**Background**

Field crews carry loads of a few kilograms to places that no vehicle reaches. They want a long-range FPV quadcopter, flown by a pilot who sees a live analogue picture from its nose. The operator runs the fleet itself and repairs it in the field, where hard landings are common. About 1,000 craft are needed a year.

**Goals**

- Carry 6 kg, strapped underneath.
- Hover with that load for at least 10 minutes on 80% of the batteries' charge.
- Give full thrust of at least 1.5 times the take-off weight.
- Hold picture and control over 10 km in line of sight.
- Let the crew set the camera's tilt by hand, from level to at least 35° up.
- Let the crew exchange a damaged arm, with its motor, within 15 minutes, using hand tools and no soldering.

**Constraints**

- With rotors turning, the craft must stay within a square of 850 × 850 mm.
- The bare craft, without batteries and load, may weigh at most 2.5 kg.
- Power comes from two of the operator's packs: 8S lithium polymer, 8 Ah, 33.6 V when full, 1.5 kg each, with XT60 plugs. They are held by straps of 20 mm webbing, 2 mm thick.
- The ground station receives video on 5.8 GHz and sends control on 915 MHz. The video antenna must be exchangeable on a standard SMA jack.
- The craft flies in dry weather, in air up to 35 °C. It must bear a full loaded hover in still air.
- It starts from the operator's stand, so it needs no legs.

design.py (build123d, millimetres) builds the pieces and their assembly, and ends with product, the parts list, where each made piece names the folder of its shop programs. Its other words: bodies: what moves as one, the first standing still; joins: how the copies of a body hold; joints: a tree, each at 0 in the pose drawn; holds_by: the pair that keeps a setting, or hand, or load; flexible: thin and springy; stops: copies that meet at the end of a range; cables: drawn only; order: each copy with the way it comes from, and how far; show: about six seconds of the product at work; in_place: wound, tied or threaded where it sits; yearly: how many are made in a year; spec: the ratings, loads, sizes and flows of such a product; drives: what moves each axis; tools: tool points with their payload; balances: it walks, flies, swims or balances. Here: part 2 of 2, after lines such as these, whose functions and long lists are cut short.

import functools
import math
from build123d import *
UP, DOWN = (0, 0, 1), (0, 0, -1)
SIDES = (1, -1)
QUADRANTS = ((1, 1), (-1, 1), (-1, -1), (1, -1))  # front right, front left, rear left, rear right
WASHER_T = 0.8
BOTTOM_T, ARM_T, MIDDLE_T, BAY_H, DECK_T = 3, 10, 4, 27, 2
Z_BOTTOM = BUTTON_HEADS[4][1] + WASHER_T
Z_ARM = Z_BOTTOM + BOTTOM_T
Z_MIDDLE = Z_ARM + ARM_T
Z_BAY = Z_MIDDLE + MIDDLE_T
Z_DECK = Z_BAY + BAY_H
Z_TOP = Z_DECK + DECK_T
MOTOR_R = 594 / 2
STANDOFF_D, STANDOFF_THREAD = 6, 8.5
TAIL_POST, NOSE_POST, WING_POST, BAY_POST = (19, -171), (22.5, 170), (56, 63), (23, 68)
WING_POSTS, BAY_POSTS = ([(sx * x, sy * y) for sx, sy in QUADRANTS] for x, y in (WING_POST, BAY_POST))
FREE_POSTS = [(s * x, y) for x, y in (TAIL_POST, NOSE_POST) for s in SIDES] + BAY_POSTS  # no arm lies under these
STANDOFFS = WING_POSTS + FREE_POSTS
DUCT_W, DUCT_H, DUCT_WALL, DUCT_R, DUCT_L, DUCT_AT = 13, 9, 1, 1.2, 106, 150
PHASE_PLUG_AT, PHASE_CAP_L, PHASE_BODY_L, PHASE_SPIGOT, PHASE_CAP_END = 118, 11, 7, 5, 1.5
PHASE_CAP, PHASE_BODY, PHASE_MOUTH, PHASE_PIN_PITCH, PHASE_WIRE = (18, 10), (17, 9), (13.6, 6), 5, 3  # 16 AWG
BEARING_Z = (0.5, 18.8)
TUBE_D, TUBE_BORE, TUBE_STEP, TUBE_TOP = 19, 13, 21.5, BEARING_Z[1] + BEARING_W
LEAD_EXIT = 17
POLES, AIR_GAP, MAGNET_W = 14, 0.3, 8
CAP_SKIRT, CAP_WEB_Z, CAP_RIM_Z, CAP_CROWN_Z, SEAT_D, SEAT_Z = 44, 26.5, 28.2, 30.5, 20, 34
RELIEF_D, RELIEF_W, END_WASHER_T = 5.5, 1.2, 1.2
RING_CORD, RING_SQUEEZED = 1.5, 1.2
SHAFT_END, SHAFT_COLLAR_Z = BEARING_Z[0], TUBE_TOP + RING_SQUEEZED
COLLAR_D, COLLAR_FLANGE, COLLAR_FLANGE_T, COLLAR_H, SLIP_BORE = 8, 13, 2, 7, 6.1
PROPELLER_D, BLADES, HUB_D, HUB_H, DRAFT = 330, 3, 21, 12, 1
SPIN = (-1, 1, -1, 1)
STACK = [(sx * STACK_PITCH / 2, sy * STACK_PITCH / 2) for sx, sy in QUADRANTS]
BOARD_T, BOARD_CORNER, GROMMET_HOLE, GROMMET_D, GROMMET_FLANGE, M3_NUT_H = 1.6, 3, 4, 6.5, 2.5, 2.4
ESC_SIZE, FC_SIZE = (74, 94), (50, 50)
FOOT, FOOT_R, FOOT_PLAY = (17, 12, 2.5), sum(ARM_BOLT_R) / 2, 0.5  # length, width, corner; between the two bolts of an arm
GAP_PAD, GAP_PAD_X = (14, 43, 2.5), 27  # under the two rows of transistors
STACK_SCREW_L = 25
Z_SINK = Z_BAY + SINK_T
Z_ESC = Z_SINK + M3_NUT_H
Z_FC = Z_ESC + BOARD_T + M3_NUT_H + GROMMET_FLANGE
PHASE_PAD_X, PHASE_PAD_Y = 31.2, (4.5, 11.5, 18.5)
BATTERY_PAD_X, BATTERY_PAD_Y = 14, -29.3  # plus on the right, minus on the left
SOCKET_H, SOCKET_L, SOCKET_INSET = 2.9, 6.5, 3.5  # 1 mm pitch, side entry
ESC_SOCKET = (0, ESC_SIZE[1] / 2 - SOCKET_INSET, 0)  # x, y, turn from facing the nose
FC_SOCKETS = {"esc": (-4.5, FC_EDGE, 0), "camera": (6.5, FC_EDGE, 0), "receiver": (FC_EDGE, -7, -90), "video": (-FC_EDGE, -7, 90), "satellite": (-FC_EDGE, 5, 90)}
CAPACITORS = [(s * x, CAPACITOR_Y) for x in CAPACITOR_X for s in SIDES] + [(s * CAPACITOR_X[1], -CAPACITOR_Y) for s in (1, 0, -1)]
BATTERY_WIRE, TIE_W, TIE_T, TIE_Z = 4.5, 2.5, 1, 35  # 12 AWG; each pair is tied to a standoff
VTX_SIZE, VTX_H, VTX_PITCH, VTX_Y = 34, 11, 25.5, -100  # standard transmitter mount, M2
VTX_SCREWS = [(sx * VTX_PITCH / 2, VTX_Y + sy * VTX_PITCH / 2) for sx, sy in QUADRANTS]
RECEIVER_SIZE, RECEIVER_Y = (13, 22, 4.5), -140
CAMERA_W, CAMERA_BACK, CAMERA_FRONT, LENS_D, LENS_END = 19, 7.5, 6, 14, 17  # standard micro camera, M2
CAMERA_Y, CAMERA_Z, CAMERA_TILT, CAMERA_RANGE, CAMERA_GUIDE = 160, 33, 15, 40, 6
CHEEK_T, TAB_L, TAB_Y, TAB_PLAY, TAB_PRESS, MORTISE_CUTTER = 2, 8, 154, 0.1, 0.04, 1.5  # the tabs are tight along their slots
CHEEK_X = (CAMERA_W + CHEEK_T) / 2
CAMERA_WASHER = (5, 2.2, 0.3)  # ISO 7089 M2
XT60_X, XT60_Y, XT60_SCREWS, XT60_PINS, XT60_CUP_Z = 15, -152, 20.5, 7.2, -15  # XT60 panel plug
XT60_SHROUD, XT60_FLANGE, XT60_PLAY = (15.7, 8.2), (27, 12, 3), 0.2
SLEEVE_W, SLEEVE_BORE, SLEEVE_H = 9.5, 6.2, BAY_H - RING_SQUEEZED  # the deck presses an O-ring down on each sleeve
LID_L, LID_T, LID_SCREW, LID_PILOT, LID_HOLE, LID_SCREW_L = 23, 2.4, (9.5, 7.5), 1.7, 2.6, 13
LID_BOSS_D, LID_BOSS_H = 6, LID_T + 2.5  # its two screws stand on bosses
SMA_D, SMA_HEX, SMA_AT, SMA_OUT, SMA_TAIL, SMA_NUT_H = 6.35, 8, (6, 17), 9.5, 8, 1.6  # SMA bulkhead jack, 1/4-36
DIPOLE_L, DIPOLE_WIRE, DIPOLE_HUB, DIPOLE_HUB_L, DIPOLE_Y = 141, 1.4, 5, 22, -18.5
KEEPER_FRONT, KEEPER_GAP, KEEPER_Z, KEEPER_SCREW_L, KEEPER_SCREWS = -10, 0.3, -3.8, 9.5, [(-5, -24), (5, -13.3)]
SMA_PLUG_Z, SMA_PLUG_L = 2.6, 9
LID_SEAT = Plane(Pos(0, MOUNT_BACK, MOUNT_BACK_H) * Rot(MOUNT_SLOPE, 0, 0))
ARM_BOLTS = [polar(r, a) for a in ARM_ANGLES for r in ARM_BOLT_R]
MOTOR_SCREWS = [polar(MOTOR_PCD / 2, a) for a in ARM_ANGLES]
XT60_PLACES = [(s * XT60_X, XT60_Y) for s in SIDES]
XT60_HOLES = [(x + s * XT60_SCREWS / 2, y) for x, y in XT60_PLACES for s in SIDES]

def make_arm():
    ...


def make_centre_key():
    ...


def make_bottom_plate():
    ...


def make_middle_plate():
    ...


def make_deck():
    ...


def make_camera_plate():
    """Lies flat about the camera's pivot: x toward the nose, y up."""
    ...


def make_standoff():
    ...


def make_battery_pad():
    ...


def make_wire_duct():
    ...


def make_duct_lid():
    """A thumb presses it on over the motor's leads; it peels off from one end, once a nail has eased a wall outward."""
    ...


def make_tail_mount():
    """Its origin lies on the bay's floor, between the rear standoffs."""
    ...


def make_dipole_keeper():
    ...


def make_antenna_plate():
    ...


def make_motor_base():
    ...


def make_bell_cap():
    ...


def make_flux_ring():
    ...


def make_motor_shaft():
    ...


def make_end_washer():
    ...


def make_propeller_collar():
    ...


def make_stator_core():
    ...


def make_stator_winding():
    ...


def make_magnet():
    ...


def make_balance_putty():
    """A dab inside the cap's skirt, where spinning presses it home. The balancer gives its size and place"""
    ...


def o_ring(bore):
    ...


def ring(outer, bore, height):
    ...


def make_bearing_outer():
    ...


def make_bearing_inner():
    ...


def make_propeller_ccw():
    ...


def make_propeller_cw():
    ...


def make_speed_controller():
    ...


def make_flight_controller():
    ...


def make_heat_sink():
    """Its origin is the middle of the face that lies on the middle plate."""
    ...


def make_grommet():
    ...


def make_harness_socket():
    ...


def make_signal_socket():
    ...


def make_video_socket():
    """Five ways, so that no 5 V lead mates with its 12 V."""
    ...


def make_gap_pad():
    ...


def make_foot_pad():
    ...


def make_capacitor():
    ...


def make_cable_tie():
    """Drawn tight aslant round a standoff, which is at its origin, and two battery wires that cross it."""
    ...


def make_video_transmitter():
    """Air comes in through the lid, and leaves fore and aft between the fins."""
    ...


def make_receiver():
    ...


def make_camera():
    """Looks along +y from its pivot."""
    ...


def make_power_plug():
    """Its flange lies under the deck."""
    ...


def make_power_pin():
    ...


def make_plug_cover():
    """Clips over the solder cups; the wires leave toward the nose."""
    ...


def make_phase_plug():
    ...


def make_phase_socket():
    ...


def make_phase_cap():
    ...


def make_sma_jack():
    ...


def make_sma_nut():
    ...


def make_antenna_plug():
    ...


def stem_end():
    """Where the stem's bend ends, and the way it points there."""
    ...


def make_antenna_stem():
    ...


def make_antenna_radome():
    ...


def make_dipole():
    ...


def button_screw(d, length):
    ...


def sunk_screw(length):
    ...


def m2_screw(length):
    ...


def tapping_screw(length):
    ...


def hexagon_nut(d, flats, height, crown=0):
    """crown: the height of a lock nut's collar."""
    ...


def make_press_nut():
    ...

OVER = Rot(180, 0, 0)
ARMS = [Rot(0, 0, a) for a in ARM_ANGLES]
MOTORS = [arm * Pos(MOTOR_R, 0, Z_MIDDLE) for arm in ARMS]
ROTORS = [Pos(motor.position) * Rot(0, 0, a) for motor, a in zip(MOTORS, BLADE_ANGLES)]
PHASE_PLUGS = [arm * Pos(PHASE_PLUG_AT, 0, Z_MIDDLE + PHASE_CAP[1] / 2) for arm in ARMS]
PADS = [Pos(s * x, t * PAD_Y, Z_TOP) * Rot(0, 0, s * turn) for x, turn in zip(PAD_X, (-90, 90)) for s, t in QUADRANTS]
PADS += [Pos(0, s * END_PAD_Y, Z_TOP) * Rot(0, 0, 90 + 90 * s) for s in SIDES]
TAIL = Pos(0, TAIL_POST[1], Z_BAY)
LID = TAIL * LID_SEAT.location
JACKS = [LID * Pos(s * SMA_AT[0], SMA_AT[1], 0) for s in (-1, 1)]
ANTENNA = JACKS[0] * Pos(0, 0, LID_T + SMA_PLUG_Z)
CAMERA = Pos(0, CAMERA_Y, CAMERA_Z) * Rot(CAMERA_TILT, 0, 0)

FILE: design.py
CAMERA_SCREWS = [CAMERA * Pos(s * (CAMERA_W / 2 + CHEEK_T), 0, z) * Rot(0, 90 * s, 0) for s in SIDES for z in (0, -CAMERA_GUIDE)]
DUCTS = [arm * Pos(DUCT_AT, 0, Z_MIDDLE) for arm in ARMS]
TIES = [Pos(s * BAY_POST[0], -BAY_POST[1], TIE_Z) * Rot(0, 0, 90 - 90 * s) * Rot(45 * s, 0, 0) for s in SIDES]


def socket_place(x, y, turn, board_z):
    return Pos(x, y, board_z + BOARD_T) * Rot(0, 0, turn)


if __name__ == "__main__":
    arm, camera_plate, standoff, pad, duct = make_arm(), make_camera_plate(), make_standoff(), make_battery_pad(), make_wire_duct()
    base, cap, flux_ring, shaft, end_washer, collar = make_motor_base(), make_bell_cap(), make_flux_ring(), make_motor_shaft(), make_end_washer(), make_propeller_collar()
    core, winding, magnet, outer, inner = make_stator_core(), make_stator_winding(), make_magnet(), make_bearing_outer(), make_bearing_inner()
    ccw, cw = make_propeller_ccw(), make_propeller_cw()
    grommet, harness_socket, small_socket = make_grommet(), make_harness_socket(), make_signal_socket()
    power_plug, power_pin, phase_plug, phase_socket, phase_cap = make_power_plug(), make_power_pin(), make_phase_plug(), make_phase_socket(), make_phase_cap()
    jack, jack_nut, press_nut, washer, camera_washer = make_sma_jack(), make_sma_nut(), make_press_nut(), ring(9, 4.3, WASHER_T), ring(*CAMERA_WASHER)
    lid_screw, keeper_screw = tapping_screw(LID_SCREW_L), tapping_screw(KEEPER_SCREW_L)
    arm_bolt, motor_screw, deck_screw, end_screw, plug_screw = button_screw(4, 20), button_screw(4, 14), button_screw(3, 8), button_screw(3, 6), button_screw(2.5, 5)
    wing_screw, floor_screw, stack_screw, camera_screw, vtx_screw = sunk_screw(10), button_screw(3, 10), sunk_screw(STACK_SCREW_L), m2_screw(5), m2_screw(8)
    duct_lid, putty, preload_ring, sleeve_ring = make_duct_lid(), make_balance_putty(), o_ring(RELIEF_D), o_ring(STANDOFF_D)
    gap_pad, foot_pad, capacitor, cable_tie, plug_cover = make_gap_pad(), make_foot_pad(), make_capacitor(), make_cable_tie(), make_plug_cover()
    stack_nut, stack_lock_nut, propeller_nut = hexagon_nut(3, 5.5, M3_NUT_H), hexagon_nut(3, 5.5, M3_NUT_H, 1.6), hexagon_nut(6, 10, 5.2, 1.8)
    assembly = Compound(children=[
        Pos(0, 0, Z_MIDDLE) * make_middle_plate(),  # Middle plate-1
        Pos(0, 0, Z_BOTTOM) * make_bottom_plate(),  # Bottom plate-1
        Pos(0, 0, Z_DECK) * make_deck(),  # Deck-1
        Pos(0, 0, Z_ARM) * make_centre_key(),  # Centre key-1
        *[place * Pos(0, 0, Z_ARM) * arm for place in ARMS],  # Arm
        *[Pos(*p, Z_BAY) * press_nut for p in ARM_BOLTS],  # Press nut
        *[Pos(*p, Z_BOTTOM - WASHER_T) * washer for p in ARM_BOLTS],  # Arm washer
        *[Pos(*p, Z_BOTTOM - WASHER_T) * OVER * arm_bolt for p in ARM_BOLTS],  # Arm bolt
        *[Pos(*p, Z_BAY) * standoff for p in STANDOFFS],  # Standoff
        *[Pos(*p, Z_MIDDLE) * OVER * wing_screw for p in WING_POSTS],  # Standoff screw
        *[Pos(*p, Z_MIDDLE) * OVER * floor_screw for p in FREE_POSTS],  # Floor screw
        *[Pos(*p, Z_TOP) * deck_screw for p in STANDOFFS],  # Deck screw
        *[place * pad for place in PADS],  # Battery pad
        *[place * duct for place in DUCTS],  # Wire duct
        *[place * duct_lid for place in DUCTS],  # Duct lid
        *[place * phase_plug for place in PHASE_PLUGS],  # Phase plug
        *[place * Rot(0, 0, 180) * phase_socket for place in PHASE_PLUGS],  # Phase socket
        *[place * Rot(0, 0, turn) * phase_cap for place in PHASE_PLUGS for turn in (0, 180)],  # Phase cap
        *[place * base for place in MOTORS],  # Motor base
        *[place * core for place in MOTORS],  # Stator core
        *[place * winding for place in MOTORS],  # Stator winding
        *[place * Pos(*p, -ARM_T) * OVER * motor_screw for place in MOTORS for p in MOTOR_SCREWS],  # Motor screw
        *[place * Pos(0, 0, z) * outer for place in MOTORS for z in BEARING_Z],  # Bearing outer
        *[place * Pos(0, 0, z) * inner for place in MOTORS for z in BEARING_Z],  # Bearing inner
        *[place * shaft for place in ROTORS],  # Motor shaft
        *[place * cap for place in ROTORS],  # Bell cap
        *[place * flux_ring for place in ROTORS],  # Flux ring
        *[place * Rot(0, 0, k * 360 / POLES) * magnet for place in ROTORS for k in range(POLES)],  # Magnet
        *[place * putty for place in ROTORS],  # Balance putty
        *[place * Pos(0, 0, TUBE_TOP + RING_SQUEEZED / 2) * preload_ring for place in ROTORS],  # Preload ring
        *[place * Pos(0, 0, SHAFT_END - END_WASHER_T) * end_washer for place in ROTORS],  # End washer
        *[place * Pos(0, 0, SHAFT_END - END_WASHER_T) * OVER * end_screw for place in ROTORS],  # End screw
        *[place * Pos(0, 0, SEAT_Z) * cw for place, spin in zip(ROTORS, SPIN) if spin < 0],  # Propeller CW
        *[place * Pos(0, 0, SEAT_Z) * ccw for place, spin in zip(ROTORS, SPIN) if spin > 0],  # Propeller CCW
        *[place * Pos(0, 0, SEAT_Z + HUB_H) * collar for place in ROTORS],  # Propeller collar
        *[place * Pos(0, 0, SEAT_Z + HUB_H + COLLAR_H) * propeller_nut for place in ROTORS],  # Propeller nut
        *[Pos(*p, Z_MIDDLE) * OVER * stack_screw for p in STACK],  # Stack screw
        Pos(0, 0, Z_BAY) * make_heat_sink(),  # Heat sink-1
        *[place * Pos(FOOT_R, 0, Z_MIDDLE) * foot_pad for place in ARMS],  # Foot pad
        *[Pos(s * GAP_PAD_X, 0, Z_SINK) * gap_pad for s in SIDES],  # Thermal pad
        *[Pos(*p, z) * stack_nut for z in (Z_SINK, Z_ESC + BOARD_T) for p in STACK],  # Stack nut
        *[Pos(*p, Z_FC) * grommet for p in STACK],  # Grommet
        *[Pos(*p, Z_FC + BOARD_T + GROMMET_FLANGE) * stack_lock_nut for p in STACK],  # Stack lock nut
        Pos(0, 0, Z_ESC) * make_speed_controller(),  # Speed controller-1
        Pos(0, 0, Z_FC) * make_flight_controller(),  # Flight controller-1
        socket_place(*ESC_SOCKET, Z_ESC) * harness_socket,  # Harness socket-1
        socket_place(*FC_SOCKETS["esc"], Z_FC) * harness_socket,  # Harness socket-2
        *[socket_place(*FC_SOCKETS[name], Z_FC) * small_socket for name in ("camera", "receiver")],  # Signal socket
        socket_place(*FC_SOCKETS["video"], Z_FC) * make_video_socket(),  # Video socket-1
        *[Pos(*p, Z_ESC + BOARD_T) * capacitor for p in CAPACITORS],  # Capacitor
        *[place * cable_tie for place in TIES],  # Cable tie
        Pos(0, VTX_Y, Z_BAY) * make_video_transmitter(),  # Video transmitter-1
        *[Pos(*p, Z_MIDDLE) * OVER * vtx_screw for p in VTX_SCREWS],  # Transmitter screw
        Pos(0, RECEIVER_Y, Z_BAY) * make_receiver(),  # Receiver-1
        *[Plane.YZ.offset(s * CHEEK_X - CHEEK_T / 2).location * Pos(CAMERA_Y, CAMERA_Z) * camera_plate for s in SIDES],  # Camera plate
        CAMERA * make_camera(),  # Camera-1
        *[place * camera_washer for place in CAMERA_SCREWS],  # Camera washer
        *[place * Pos(0, 0, CAMERA_WASHER[2]) * camera_screw for place in CAMERA_SCREWS],  # Camera screw
        *[Pos(*p, Z_DECK) * power_plug for p in XT60_PLACES],  # Power plug
        *[Pos(x + s * XT60_PINS / 2, y, Z_DECK) * power_pin for x, y in XT60_PLACES for s in SIDES],  # Power pin
        *[Pos(*p, Z_DECK) * plug_cover for p in XT60_PLACES],  # Plug cover
        *[Pos(*p, Z_TOP) * plug_screw for p in XT60_HOLES],  # Plug screw
        TAIL * make_tail_mount(),  # Tail mount-1
        *[TAIL * Pos(s * TAIL_POST[0], 0, SLEEVE_H + RING_SQUEEZED / 2) * sleeve_ring for s in SIDES],  # Sleeve ring
        LID * make_antenna_plate(),  # Antenna plate-1
        *[LID * Pos(s * LID_SCREW[0], LID_SCREW[1], LID_BOSS_H) * lid_screw for s in SIDES],  # Lid screw
        *[place * jack for place in JACKS],  # Antenna jack
        *[place * Pos(0, 0, LID_T) * jack_nut for place in JACKS],  # Jack nut
        ANTENNA * make_antenna_plug(),  # Antenna plug-1
        ANTENNA * Pos(0, 0, SMA_PLUG_L) * make_antenna_stem(),  # Antenna stem-1
        ANTENNA * Pos(0, 0, SMA_PLUG_L) * stem_end() * make_antenna_radome(),  # Antenna radome-1
        TAIL * Pos(0, DIPOLE_Y, 0) * make_dipole(),  # Dipole-1
        TAIL * make_dipole_keeper(),  # Dipole keeper-1
        *[TAIL * Pos(*p, KEEPER_Z) * OVER * keeper_screw for p in KEEPER_SCREWS],  # Keeper screw
    ])


# ---------------------------------------------------------------- wiring
def copies(name, count, group=0):
    """The names of count copies; with group, those that belong to that motor or arm."""
    return [f"{name}-{group * count + k + 1}" for k in range(count)]


def way(place, point, direction, body="frame"):
    """A point on a cable, given in the coordinates of place."""
    start, end = ((place * Pos(*p)).position for p in (point, Vector(point) + Vector(direction).normalized()))
    return [body, [round(v, 2) for v in start], [round(v, 3) for v in end - start]]


def cable(d, finish, *points):
    return {"d": d, "finish": finish, "through": [p if isinstance(p, list) else way(Pos(), *p) for p in points]}


def phase_wires():
    """Three wires from the speed controller past the standoff and high over the plate's edge to each plug pair, and three on through the duct to the windings."""
    d, level, low, along = PHASE_WIRE, Z_MIDDLE + PHASE_CAP[1] / 2, Z_MIDDLE + DUCT_WALL + PHASE_WIRE / 2 + 0.1, (1, 0, 0)
    inside, mouth, pad_z = PHASE_BODY_L + PHASE_SPIGOT, PHASE_BODY_L + PHASE_CAP_L, Z_ESC + BOARD_T + d / 2
    for place, (sx, sy) in zip(ARMS, QUADRANTS):
        for k, pad_y in zip((-1, 0, 1), PHASE_PAD_Y):
            side, lane, pin = sx * sy, k * (d + 0.1), k * PHASE_PIN_PITCH
            yield cable(d, "black rubber", ((sx * PHASE_PAD_X, sy * pad_y, pad_z), (sx, 0.4 * sy, 0)),
                        way(place, (60, side * (1.6 * lane - 11), pad_z), (1, 0.15 * side, -0.05)), way(place, (85, side * (1.2 * lane - 4), 25), (1, (0.3 + 0.1 * k) * side, -0.3)),
                        *[way(place, (PHASE_PLUG_AT - x, side * pin, level), along) for x in (mouth, inside)])
            yield cable(d, "black rubber", *[way(place, (PHASE_PLUG_AT + x, pin, level), along) for x in (inside, mouth)],
                        *[way(place, (x, lane, low), along) for x in (DUCT_AT + 2, DUCT_AT + DUCT_L)], way(place, (MOTOR_R - LEAD_EXIT, lane, level - 1.5), along))


def battery_wires():
    """From the pins of both plugs over the transmitter and through the ties to the speed controller; the inner two cross."""
    d, ahead, level = BATTERY_WIRE, (0, 1, 0), Z_ESC + BOARD_T + BATTERY_WIRE / 2
    for pole, colour in zip(SIDES, ("#d8402f rubber", "black rubber")):
        for s in SIDES:
            pin, outer = (s * XT60_X + pole * XT60_PINS / 2, XT60_Y + 2.2, Z_DECK + XT60_CUP_Z), s == pole
            middle = ((pole * 27, -118, 36), ahead) if outer else ((0, -116, 37.5 + 2.4 * pole), (0.6 * pole, 1, 0))
            tied = [((pole * (BAY_POST[0] - (STANDOFF_D + d) / 2), y - BAY_POST[1], TIE_Z + (-d if outer else d) / 2), ahead) for y in (-8, 6)]
            rim = ((pole * (BATTERY_PAD_X + 4), -ESC_SIZE[1] / 2, level + 0.3), ahead) if outer else ((pole * (BATTERY_PAD_X + 1), -ESC_SIZE[1] / 2, level + 4), (-0.3 * pole, 1, -0.2))
            yield cable(d, colour, (pin, ahead), middle, *tied, rim, ((pole * (BATTERY_PAD_X + (4 if outer else -2.5)), BATTERY_PAD_Y, level), ahead))


def signal_wires():
    def plug(spot, z, sense=1):
        return way(socket_place(*spot, z), (0, SOCKET_L / 2 + 1.2, SOCKET_H / 2), (0, sense, 0))

    ahead, astern, rx_z, rx_back = (0, 1, 0), (0, -1, 0), Z_BAY + RECEIVER_SIZE[2] / 2, RECEIVER_Y - RECEIVER_SIZE[1] / 2
    loop_y, loop_z, fc_z = ESC_SOCKET[1] + SOCKET_L / 2 + 1.2, Z_ESC + BOARD_T + SOCKET_H / 2, Z_FC + BOARD_T + SOCKET_H / 2
    return [
        cable(1.2, "white plastic", plug(ESC_SOCKET, Z_ESC), ((ESC_SOCKET[0], loop_y + 4.6, loop_z + 4.6), UP), ((ESC_SOCKET[0], loop_y, loop_z + 9.2), astern), plug(FC_SOCKETS["esc"], Z_FC, -1)),
        cable(2, "yellow plastic", plug(FC_SOCKETS["camera"], Z_FC), ((6.5, 55, fc_z - 1), (0, 1, -0.1)), ((0, 118, 25), ahead), way(CAMERA, (0, -CAMERA_BACK, 3), ahead, "camera")),
        cable(2, "#e8dcb0 plastic", plug(FC_SOCKETS["receiver"], Z_FC), ((35, -16, fc_z), astern), ((38, -42, fc_z - 1), (0, -1, -0.05)), ((34, -70, 32), (-0.15, -1, -0.05)),
              ((30, -118, 30), (-0.2, -1, -0.1)), ((RECEIVER_SIZE[0] / 2, RECEIVER_Y + 4, rx_z), (-1, 0, 0))),
        cable(2, "yellow plastic", plug(FC_SOCKETS["video"], Z_FC), ((-35, -16, fc_z), astern), ((-38, -42, fc_z - 1), (0, -1, -0.05)), ((-34, -70, 31), (0.15, -1, -0.15)),
              ((-30, -90, 28), (0.2, -1, -0.2)), ((-VTX_SIZE / 2, VTX_Y - 4, Z_BAY + 4), (1, 0, 0))),
        cable(1.8, "#a86a3c plastic", way(JACKS[0], (0, 0, -SMA_TAIL), DOWN), ((-SMA_AT[0], -172, 26), ahead), ((-9, -145, 25), ahead), ((-7, VTX_Y - VTX_SIZE / 2, Z_BAY + 4), ahead)),
        cable(1.2, "black plastic", way(JACKS[1], (0, 0, -SMA_TAIL), DOWN), ((SMA_AT[0], -172, 25.5), (0, 1, -0.15)), ((3, rx_back, rx_z), ahead)),
        cable(1.2, "black plastic", way(TAIL, (0, DIPOLE_Y + 2.3, 1), (0, 1, 0.4)), ((0, -176, 24.5), ahead), ((-2, rx_back, rx_z), ahead)),
    ]


# ---------------------------------------------------------------- product
CARBON = {"material": "phenolic laminate", "finish": "#36373b plastic"}
BLACK_STEEL = {"finish": "blackened steel"}
STATOR = "wound stator 4214 for an outrunner motor, 12 slots, 380 KV, 8S, 50 A"
PHASE_PAIR = "three-pole plug pair with caps, 3.5 mm contacts, 30 A, 60 A peak"
XT60 = "XT60E1-M panel plug with captive M2.5 nuts and rear cover, 60 A, 100 A peak"
VIDEO_ANTENNA = "5.8 GHz RHCP antenna, 150 mm, SMA"
ROTOR_NAMES = ("front right rotor", "front left rotor", "rear left rotor", "rear right rotor")
PROPELLERS = [f"Propeller {'CCW' if spin > 0 else 'CW'}-{k // 2 + 1}" for k, spin in enumerate(SPIN)]
LID_UP = [round(v, 4) for v in LID_SEAT.z_dir]
MOTOR_NUMBERS = range(len(MOTORS))


def thread(d, pitch, start, end, male=False):
    return {"male": male, "d": d, "pitch": pitch, "from": list(start), "to": list(end)}


def put(names, side=None, travel=40):
    return {"put": names, **({"from": list(side), "travel": travel} if side else {})}


def of(k, *names):
    return [f"{name}-{k + 1}" for name in names]


def motor_steps(k):
    """A motor is built aside: its fixed half, its bell, and the one into the other. The north poles go into every second slot of the comb, then the south poles.
    The cured bell is spun on a balancer and trimmed with putty to ISO 21940 G6.3: 0.5 g mm. On the arm, its leads are laid into the open duct before the lid goes on."""
    outers, inners, magnets = copies("Bearing outer", 2, k), copies("Bearing inner", 2, k), copies("Magnet", POLES, k)
    return [{"group": f"bell {k + 1}", "steps": [put(of(k, "Bell cap")), put(of(k, "Motor shaft"), DOWN, 45), put(of(k, "Flux ring"), DOWN, 30),
                                                 put(magnets[::2], DOWN, 30), put(magnets[1::2], DOWN, 30),
                                                 {"put": of(k, "Balance putty"), "in_place": "poured"}, put(of(k, "Preload ring"), DOWN, 30)]},
            {"group": f"motor {k + 1}", "steps": [put(of(k, "Motor base")), put([outers[0], inners[0]], DOWN, 10), put([outers[1], inners[1]], UP, 10),
                                                  put(of(k, "Stator core", "Stator winding"), UP, 30), put([f"@bell {k + 1}"], UP, 30),
                                                  put(of(k, "End washer"), DOWN, 10), put(of(k, "End screw"), DOWN, 10)]},
            put([f"@motor {k + 1}"], UP), put(copies("Motor screw", 4, k), DOWN, 20),
            put(of(k, "Phase plug", "Phase socket") + copies("Phase cap", 2, k), UP), put(of(k, "Duct lid"), UP, 10)]


def motor_joins(k):
    """The flux ring and the bearings' outer rings are pressed and bonded."""
    base, shaft, cap, flux_ring, putty = of(k, "Motor base", "Motor shaft", "Bell cap", "Flux ring", "Balance putty")
    return [[shaft, cap, "press"], [cap, flux_ring, "press"], [cap, flux_ring, "glue"], [putty, cap, "glue"], [f"Stator core-{k + 1}", base, "glue"],
            *[[c, base, how] for c in copies("Bearing outer", 2, k) for how in ("press", "glue")], *[[c, flux_ring, "glue"] for c in copies("Magnet", POLES, k)]]


def thread_locks():
    """Each screw that shakes and has no lock nut, with what it goes into."""
    posts = copies("Standoff", len(STANDOFFS))
    yield from zip(copies("Standoff screw", len(WING_POSTS)) + copies("Floor screw", len(FREE_POSTS)), posts)
    for screws, nuts, count, each in (("Arm bolt", "Press nut", len(ARM_BOLTS), 1), ("Deck screw", "Standoff", len(STANDOFFS), 1),
                                      ("Motor screw", "Motor base", 4, 4), ("End screw", "Motor shaft", 4, 1), ("Plug screw", "Power plug", 2, 2),
                                      ("Transmitter screw", "Video transmitter", 1, 4), ("Camera screw", "Camera", 1, 4)):
        yield from ((c, f"{nuts}-{k + 1}") for k in range(count) for c in copies(screws, each, k))

def taped():
    """Of a plug pair only the controller's half is stuck down: it holds its wires off the plate, and the motor's half pulls out toward the duct."""
    yield from ((c, f"Arm-{k + 1}") for k in MOTOR_NUMBERS for c in (f"Wire duct-{k + 1}", copies("Phase cap", 2, k)[1]))
    yield from ((c, "Deck-1") for c in copies("Battery pad", len(PADS)))
    yield from ((c, "Heat sink-1") for c in copies("Thermal pad", 2) + copies("Foot pad", 4))
    yield "Receiver-1", "Middle plate-1"


def spin_up(turns, seconds, **more):
    return {"move": {**{name: 360 * turns * spin for name, spin in zip(ROTOR_NAMES, SPIN)}, **more}, "seconds": seconds, "steady": True}


product = {
    "name": "ZAI P13 long-range FPV quadcopter",
    "yearly": 1000,
    "pieces": {
        "Middle plate": {"folder": "middle_plate", **CARBON},
        "Bottom plate": {"folder": "bottom_plate", **CARBON},
        "Deck": {"folder": "deck", **CARBON},
        "Centre key": {"folder": "centre_key", **CARBON},
        "Arm": {"folder": "arm", "material": "aluminium 6061-T6", "finish": "black anodised"},
        "Camera plate": {"folder": "camera_plate", **CARBON},
        "Standoff": {"folder": "standoff", "material": "aluminium 6061-T6", "finish": "black anodised"},
        "Battery pad": {"folder": "battery_pad", "material": "rubber EPDM", "finish": "#4b4c50 rubber"},
        "Wire duct": {"folder": "wire_duct", "material": "PVC", "finish": "#2a2a2d plastic", "flexible": True},  # its 1 mm walls spring round the lid
        "Duct lid": {"folder": "duct_lid", "material": "PVC", "finish": "#2a2a2d plastic"},
        "Tail mount": {"folder": "tail_mount", "material": "PA12", "finish": "#242427 plastic"},
        "Antenna plate": {"folder": "antenna_plate", "material": "PA12", "finish": "#242427 plastic"},
        "Dipole keeper": {"folder": "dipole_keeper", "material": "PA12", "finish": "#242427 plastic"},
        "Heat sink": {"folder": "heat_sink", "material": "aluminium 6061-T6", "finish": "black anodised"},
        "Motor base": {"folder": "motor_base", "material": "aluminium 7075-T6", "finish": "black anodised"},
        "Bell cap": {"folder": "bell_cap", "material": "aluminium 7075-T6", "finish": "black anodised"},
        "Flux ring": {"folder": "flux_ring", "material": "mild steel S235", "finish": "#2c2c2f paint"},
        "Motor shaft": {"folder": "motor_shaft", "material": "stainless steel 420", "finish": "stainless steel"},
        "End washer": {"folder": "end_washer", "material": "brass C360", "finish": "brass"},
        "Propeller collar": {"folder": "propeller_collar", "material": "aluminium 7075-T6", "finish": "aluminium"},
        "Propeller CW": {"folder": "propeller_cw", "material": "PA6-GF30", "finish": "#38393d plastic"},
        "Propeller CCW": {"folder": "propeller_ccw", "material": "PA6-GF30", "finish": "#38393d plastic"},
        "Speed controller": {"folder": "speed_controller", "material": "FR4", "finish": "black plastic"},
        "Flight controller": {"folder": "flight_controller", "material": "FR4", "finish": "black plastic"},
        "Stator core": {"bought": STATOR, "material": "laminated silicon steel", "finish": "#3c6e55 paint", "grams": 66},
        "Stator winding": {"bought": STATOR, "material": "enamelled copper", "finish": "copper", "grams": 42},
        "Magnet": {"bought": "arc magnet N52H, 14 x 8 x 1.5", "material": "neodymium", "finish": "nickel", "grams": 1.25},
        "Balance putty": {"bought": "epoxy resin balancing putty", "material": "epoxy resin", "finish": "#2f5fb0 plastic", "grams": 0.03},
        "Preload ring": {"bought": "ORING 5.5x1.5", "material": "rubber FKM"},
        "Sleeve ring": {"bought": "ORING 6x1.5", "material": "rubber EPDM"},
        "Bearing outer": {"bought": "BEARING 696"},
        "Bearing inner": {"bought": "BEARING 696"},
        "Phase plug": {"bought": PHASE_PAIR, "material": "PA66 and gilt brass", "finish": "#74757f plastic", "grams": 3},
        "Phase socket": {"bought": PHASE_PAIR, "material": "PA66 and gilt brass", "finish": "#74757f plastic", "grams": 3},
        "Phase cap": {"bought": PHASE_PAIR, "material": "PA66", "finish": "#a6a7b2 plastic", "grams": 0.8},
        "Power plug": {"bought": XT60, "material": "PA66", "finish": "#f2d53a plastic", "grams": 2.5,
                       "threads": [thread(2.5, 0.45, (s * XT60_SCREWS / 2, 0, 0), (s * XT60_SCREWS / 2, 0, -XT60_FLANGE[2])) for s in SIDES]},
        "Power pin": {"bought": XT60, "material": "brass", "finish": "gold", "grams": 1.5},
        "Plug cover": {"bought": XT60, "material": "PA66", "finish": "#d8603f plastic", "grams": 0.5},
        "Thermal pad": {"bought": "soft thermal gap pad 14 x 43 x 2.5, 5 W/mK, insulating", "material": "silicone", "finish": "#7d8ba3 rubber", "grams": 4.5},
        "Foot pad": {"bought": "soft thermal gap pad 12 x 17 x 1.5, 5 W/mK, tacky on one face", "material": "silicone", "finish": "#7d8ba3 rubber", "grams": 0.9},
        "Grommet": {"bought": "silicone damping grommet M3 for a 4 mm hole, 6.6 high", "material": "silicone", "finish": "#c8452f rubber", "grams": 0.2},
        "Harness socket": {"bought": "side-entry socket with plug, 1 mm pitch, 8 ways, 1 A, 105 C", "material": "PA66", "finish": "white plastic", "grams": 0.3},
        "Signal socket": {"bought": "JST SH socket with plug, 4 ways, 1 A", "material": "PA66", "finish": "white plastic", "grams": 0.2},
        "Video socket": {"bought": "JST SH socket with plug, 5 ways, 1 A", "material": "PA66", "finish": "white plastic", "grams": 0.2},
        "Capacitor": {"bought": "polymer hybrid capacitor 120 uF 50 V, 10 x 12.5, 12 mOhm, 4.6 A ripple, 125 C", "material": "aluminium", "finish": "aluminium", "grams": 1.7},
        "Cable tie": {"bought": "cable tie 2.5 x 100, nylon, 80 N", "material": "pa66", "finish": "black plastic", "grams": 0.2, "flexible": True},
        "Video transmitter": {"bought": "video transmitter 5.8 GHz 3 W with heat sink and built-in fan, 12 V 0.9 A", "material": "aluminium", "finish": "#5a4fa0 anodised", "grams": 23,
                              "threads": [thread(2, 0.4, (x, y - VTX_Y, 0), (x, y - VTX_Y, 5)) for x, y in VTX_SCREWS]},
        "Receiver": {"bought": "radio receiver 915 MHz and 2.4 GHz, sleeved, 5 V 0.2 A", "material": "FR4", "finish": "black plastic", "grams": 2},
        "Camera": {"bought": "FPV camera 1500 TVL, 19 mm, 5 V 0.2 A", "material": "ABS", "finish": "black plastic", "grams": 9,
                   "threads": [thread(2, 0.4, (s * CAMERA_W / 2, 0, z), (s * (CAMERA_W / 2 - 4), 0, z)) for s in SIDES for z in (0, -CAMERA_GUIDE)]},
        "Antenna jack": {"bought": "SMA bulkhead jack on a coaxial lead", "material": "brass", "finish": "gold", "grams": 3,
                         "threads": [thread(SMA_D, 0.706, (0, 0, 0), (0, 0, SMA_OUT), male=True)]},
        "Jack nut": {"bought": "SMA panel nut 1/4-36", "material": "brass", "finish": "gold", "grams": 0.3, "threads": [thread(SMA_D, 0.706, (0, 0, 0), (0, 0, SMA_NUT_H))]},
        "Antenna plug": {"bought": VIDEO_ANTENNA, "material": "brass", "finish": "nickel", "grams": 2, "threads": [thread(SMA_D, 0.706, (0, 0, 0), (0, 0, SMA_OUT - LID_T - SMA_PLUG_Z))]},
        "Antenna stem": {"bought": VIDEO_ANTENNA, "material": "semi-rigid coaxial cable, copper", "finish": "#38383b plastic", "grams": 6},
        "Antenna radome": {"bought": VIDEO_ANTENNA, "material": "PC", "finish": "#9a9ca3 plastic", "grams": 3},
        "Dipole": {"bought": "T dipole antenna 915 MHz with lead", "material": "sleeved steel wire", "finish": "black plastic", "grams": 3.5},
        "Press nut": {"bought": "knurled broaching nut M4 for laminate, 6.4 hole", "material": "steel", "finish": "zinc steel", "grams": 1,
                      "threads": [thread(4, 0.7, (0, 0, 2), (0, 0, -1.5))]},
        "Arm washer": {"bought": "ISO7089 M4"},
        "Arm bolt": {"bought": "ISO7380 M4x20", **BLACK_STEEL},
        "Motor screw": {"bought": "ISO7380 M4x14", **BLACK_STEEL},
        "Standoff screw": {"bought": "ISO10642 M3x10", **BLACK_STEEL},
        "Floor screw": {"bought": "ISO7380 M3x10", **BLACK_STEEL},
        "Deck screw": {"bought": "ISO7380 M3x8", **BLACK_STEEL},
        "End screw": {"bought": "ISO7380 M3x6"},
        "Plug screw": {"bought": "ISO7380 M2.5x5", **BLACK_STEEL},
        "Stack screw": {"bought": f"ISO10642 M3x{STACK_SCREW_L}", **BLACK_STEEL},
        "Stack nut": {"bought": "ISO4032 M3"},
        "Stack lock nut": {"bought": "ISO10511 M3"},
        "Propeller nut": {"bought": "ISO7040 M6", **BLACK_STEEL},
        "Camera screw": {"bought": "ISO4762 M2x5", **BLACK_STEEL},
        "Camera washer": {"bought": "ISO7089 M2"},
        "Transmitter screw": {"bought": "ISO4762 M2x8", **BLACK_STEEL},
        "Lid screw": {"bought": f"TAPPING 2.2x{LID_SCREW_L}", **BLACK_STEEL},
        "Keeper screw": {"bought": f"TAPPING 2.2x{KEEPER_SCREW_L}", **BLACK_STEEL},
    },
    "bodies": {
        "frame": ["Middle plate-1"],
        **{name: [*of(k, "Motor shaft", "Bell cap", "Flux ring", "Balance putty", "Preload ring", "End washer", "End screw", "Propeller collar", "Propeller nut"), PROPELLERS[k],
                  *copies("Magnet", POLES, k), *copies("Bearing inner", 2, k)] for k, name in enumerate(ROTOR_NAMES)},
        "camera": ["Camera-1", *copies("Camera screw", 4), *copies("Camera washer", 4)],
    },
    "joins": [
        *[join for k in MOTOR_NUMBERS for join in motor_joins(k)],
        *[[c, "Middle plate-1", "press"] for c in copies("Press nut", len(ARM_BOLTS))],
        *[[*pair, "glue"] for pair in thread_locks()],  # a locking patch on the thread, which a key undoes
        *[[*pair, "glue"] for pair in taped()],  # adhesive tape, which peels off
        *[[c, "Speed controller-1", "solder"] for c in (*copies("Capacitor", len(CAPACITORS)), "Harness socket-1")],
        *[[c, "Flight controller-1", "solder"] for c in ("Harness socket-2", *copies("Signal socket", 2), "Video socket-1")],
        *[[*of(k, "Duct lid", "Wire duct"), how] for k in MOTOR_NUMBERS for how in ("snap", "press")],  # the lid's legs are 0.2 wider than the gap between the lips
        *[[c, plate, "press"] for c in copies("Camera plate", 2) for plate in ("Middle plate-1", "Deck-1")],
        *[[c, f"Standoff-{STANDOFFS.index((s * BAY_POST[0], -BAY_POST[1])) + 1}", "tie"] for c, s in zip(copies("Cable tie", 2), SIDES)],
        *[[*of(k, "Plug cover", "Power plug"), "snap"] for k in range(2)],
        ["Dipole-1", "Dipole keeper-1", "clamp"],
    ],
    "joints": [
        *[{"name": name, "type": "hinge", "on": "frame", "moves": name, "at": list(place.position), "axis": list(UP)} for name, place in zip(ROTOR_NAMES, MOTORS)],
        {"name": "camera tilt", "type": "hinge", "on": "frame", "moves": "camera", "at": [0, CAMERA_Y, CAMERA_Z], "axis": [1, 0, 0],
         "range": [-CAMERA_TILT, CAMERA_RANGE - CAMERA_TILT], "holds_by": ["Camera-1", "Camera plate-1"]},  # set on the ground: its four screws are slackened, then drawn tight
    ],
    "stops": [{"joint": "camera tilt", "at": at, "between": ["Camera screw-2", "Camera plate-1"]} for at in (-CAMERA_TILT, CAMERA_RANGE - CAMERA_TILT)],
    # Direct drive at 0.025 N m an ampere: 24 A rated, 40 A peak. A propeller lifts 27 N at 6,600 rpm and 0.56 N m, which hovers 11 kg,
    #   and 46 N at 8,600 rpm and 0.96 N m.
    "drives": [{"joint": name, "by": [f"Stator core-{k + 1}", f"Magnet-{k * POLES + 1}"], "rated": 0.6, "peak": 1.0, "speed": 8600 * 6} for k, name in enumerate(ROTOR_NAMES)],
    "tools": [{"on": "Bottom plate-1", "at": [0, 0, Z_BOTTOM], "payload_kg": 6}],  # strapped on through the side windows
    "balances": True,
    # Rails. Battery, 29.6 V (33.6 V full): two 8S packs in parallel through the XT60 plugs and two 12 AWG pairs to the speed controller,
    #   67 A in loaded hover, 153 A for seconds. 10 V 0.1 A and 3.3 V 0.1 A: two converters on the speed controller, for its gate drivers and processors.
    #   12 V 1 A, 5 V 0.8 A and 3.3 V 0.2 A: on the flight controller, fed with 0.6 A from the battery rail through a 1.5 A fuse and the eight-wire harness.
    # Motors: one channel of the speed controller each (80 A for seconds), by three 16 AWG wires and a plug pair, 40 A peak. They have no brake or
    #   encoder: the channel reads the back EMF on the same wires and brakes by them. The harness carries four throttle lines and the current reading.
    # Camera: 5 V and video on its own lead to the overlay chip. Video transmitter: 12 V, video and control on its five-way lead, which feeds its fan too; coaxial lead to the left jack.
    # Receiver: 5 V and a serial pair on its lead; coaxial leads to the dipole (915 MHz) and to the right jack, which is spare (2.4 GHz).
    #   The inertial sensor and the barometer sit on the flight controller. Spare there: a six-way socket for the optional satellite receiver and compass
    #   (5 V, serial, I2C), and holes for a buzzer, a further serial port and a lamp strip.
    # Stop: disarming turns all four channels off. On loss of the radio link the craft sinks level under power and then disarms, or flies home if a satellite
    #   receiver is fitted. Pulling both packs isolates it. The battery rail has no switch or fuse: the packs are plugged in at the same voltage, and always both.
    "cables": [*phase_wires(), *battery_wires(), *signal_wires()],
    "order": [
        put(["Middle plate-1"]), put(copies("Press nut", len(ARM_BOLTS)), UP, 10),
        put(copies("Stack screw", 4), DOWN), put(["Heat sink-1"], UP), put(copies("Stack nut", 4), UP), put(copies("Foot pad", 4), DOWN, 10),
        put(copies("Standoff", len(STANDOFFS)), UP), put(copies("Standoff screw", len(WING_POSTS)) + copies("Floor screw", len(FREE_POSTS)), DOWN, 15),
        put(["Centre key-1"], DOWN, 15), put(copies("Arm", 4), DOWN, 15), put(["Bottom plate-1"], DOWN, 15),
        put(copies("Arm washer", len(ARM_BOLTS)), DOWN, 10), put(copies("Arm bolt", len(ARM_BOLTS)), DOWN, 25),
        put(copies("Wire duct", 4), UP), *[step for k in MOTOR_NUMBERS for step in motor_steps(k)],
        {"group": "speed controller", "steps": [put(["Speed controller-1"]), put(["Harness socket-1", *copies("Capacitor", len(CAPACITORS))], UP, 10)]},
        put(copies("Thermal pad", 2), UP), put(["@speed controller"], UP), put(copies("Stack nut", 4, 1), UP),
        {"group": "flight controller", "steps": [put(["Flight controller-1"]), put(["Harness socket-2", *copies("Signal socket", 2), "Video socket-1"], UP, 10), put(copies("Grommet", 4), UP, 10)]},
        put(["@flight controller"], UP), put(copies("Stack lock nut", 4), UP, 15),
        put(["Video transmitter-1", "Receiver-1"], UP), put(copies("Transmitter screw", 4), DOWN, 15),
        {"group": "camera", "steps": [put(["Camera-1"]), *[step for k, s in enumerate(SIDES) for step in (
            put(of(k, "Camera plate"), (s, 0, 0), 10), put(copies("Camera washer", 2, k), (s, 0, 0), 10), put(copies("Camera screw", 2, k), (s, 0, 0), 10))]]},
        put(["@camera"], UP),
        {"group": "jacks", "steps": [put(["Antenna plate-1"]), put(copies("Antenna jack", 2), [-v for v in LID_UP], 15), put(copies("Jack nut", 2), LID_UP, 15)]},
        {"group": "tail", "steps": [put(["Tail mount-1"]), put(["Dipole-1"], DOWN, 10), put(["Dipole keeper-1"], DOWN, 10), put(copies("Keeper screw", 2), DOWN, 15),
                                    put(["@jacks"], LID_UP, 20), put(copies("Lid screw", 2), LID_UP, 15)]},
        put(["@tail"], UP), put(copies("Sleeve ring", 2), UP, 10),
        {"group": "deck", "steps": [put(["Deck-1"]), *[put(of(k, "Power plug") + copies("Power pin", 2, k), DOWN, 10) for k in range(2)],
                                    put(copies("Plug screw", 4), UP, 10), put(copies("Plug cover", 2), DOWN, 15)]},
        put(["@deck"], UP), put(copies("Deck screw", len(STANDOFFS)), UP, 15), {"put": copies("Cable tie", 2), "in_place": "tied"}, put(copies("Battery pad", len(PADS)), UP, 10),
        put(["Antenna plug-1", "Antenna stem-1", "Antenna radome-1"], LID_UP, 20),
        # Each propeller comes balanced on its bore. Its nut takes 2.5 N m above the lock's drag: 2.1 kN, 20 MPa under the collar, and 3 N m of grip by friction alone.
        put(PROPELLERS, UP), put(copies("Propeller collar", 4), UP, 20), put(copies("Propeller nut", 4), UP, 15),
    ],
    "show": [{"move": {"camera tilt": -CAMERA_TILT}, "seconds": 0.6}, {"move": {"camera tilt": CAMERA_RANGE - CAMERA_TILT}, "seconds": 0.9},
             spin_up(1, 1.2), spin_up(4, 1.5), spin_up(10, 2)],
    # Loads at full throttle: a rotor's thrust on full packs, the payload at 1.7 g, and the two packs at 3.7 g.
    "spec": {"grams": 1900, "volts": 33.6,
             "loads": [{"on": "Motor base-1", "newtons": 48, "way": list(UP)}, {"on": "Bottom plate-1", "newtons": 100, "way": list(DOWN)}, {"on": "Deck-1", "newtons": 110, "way": list(DOWN)}]},
}
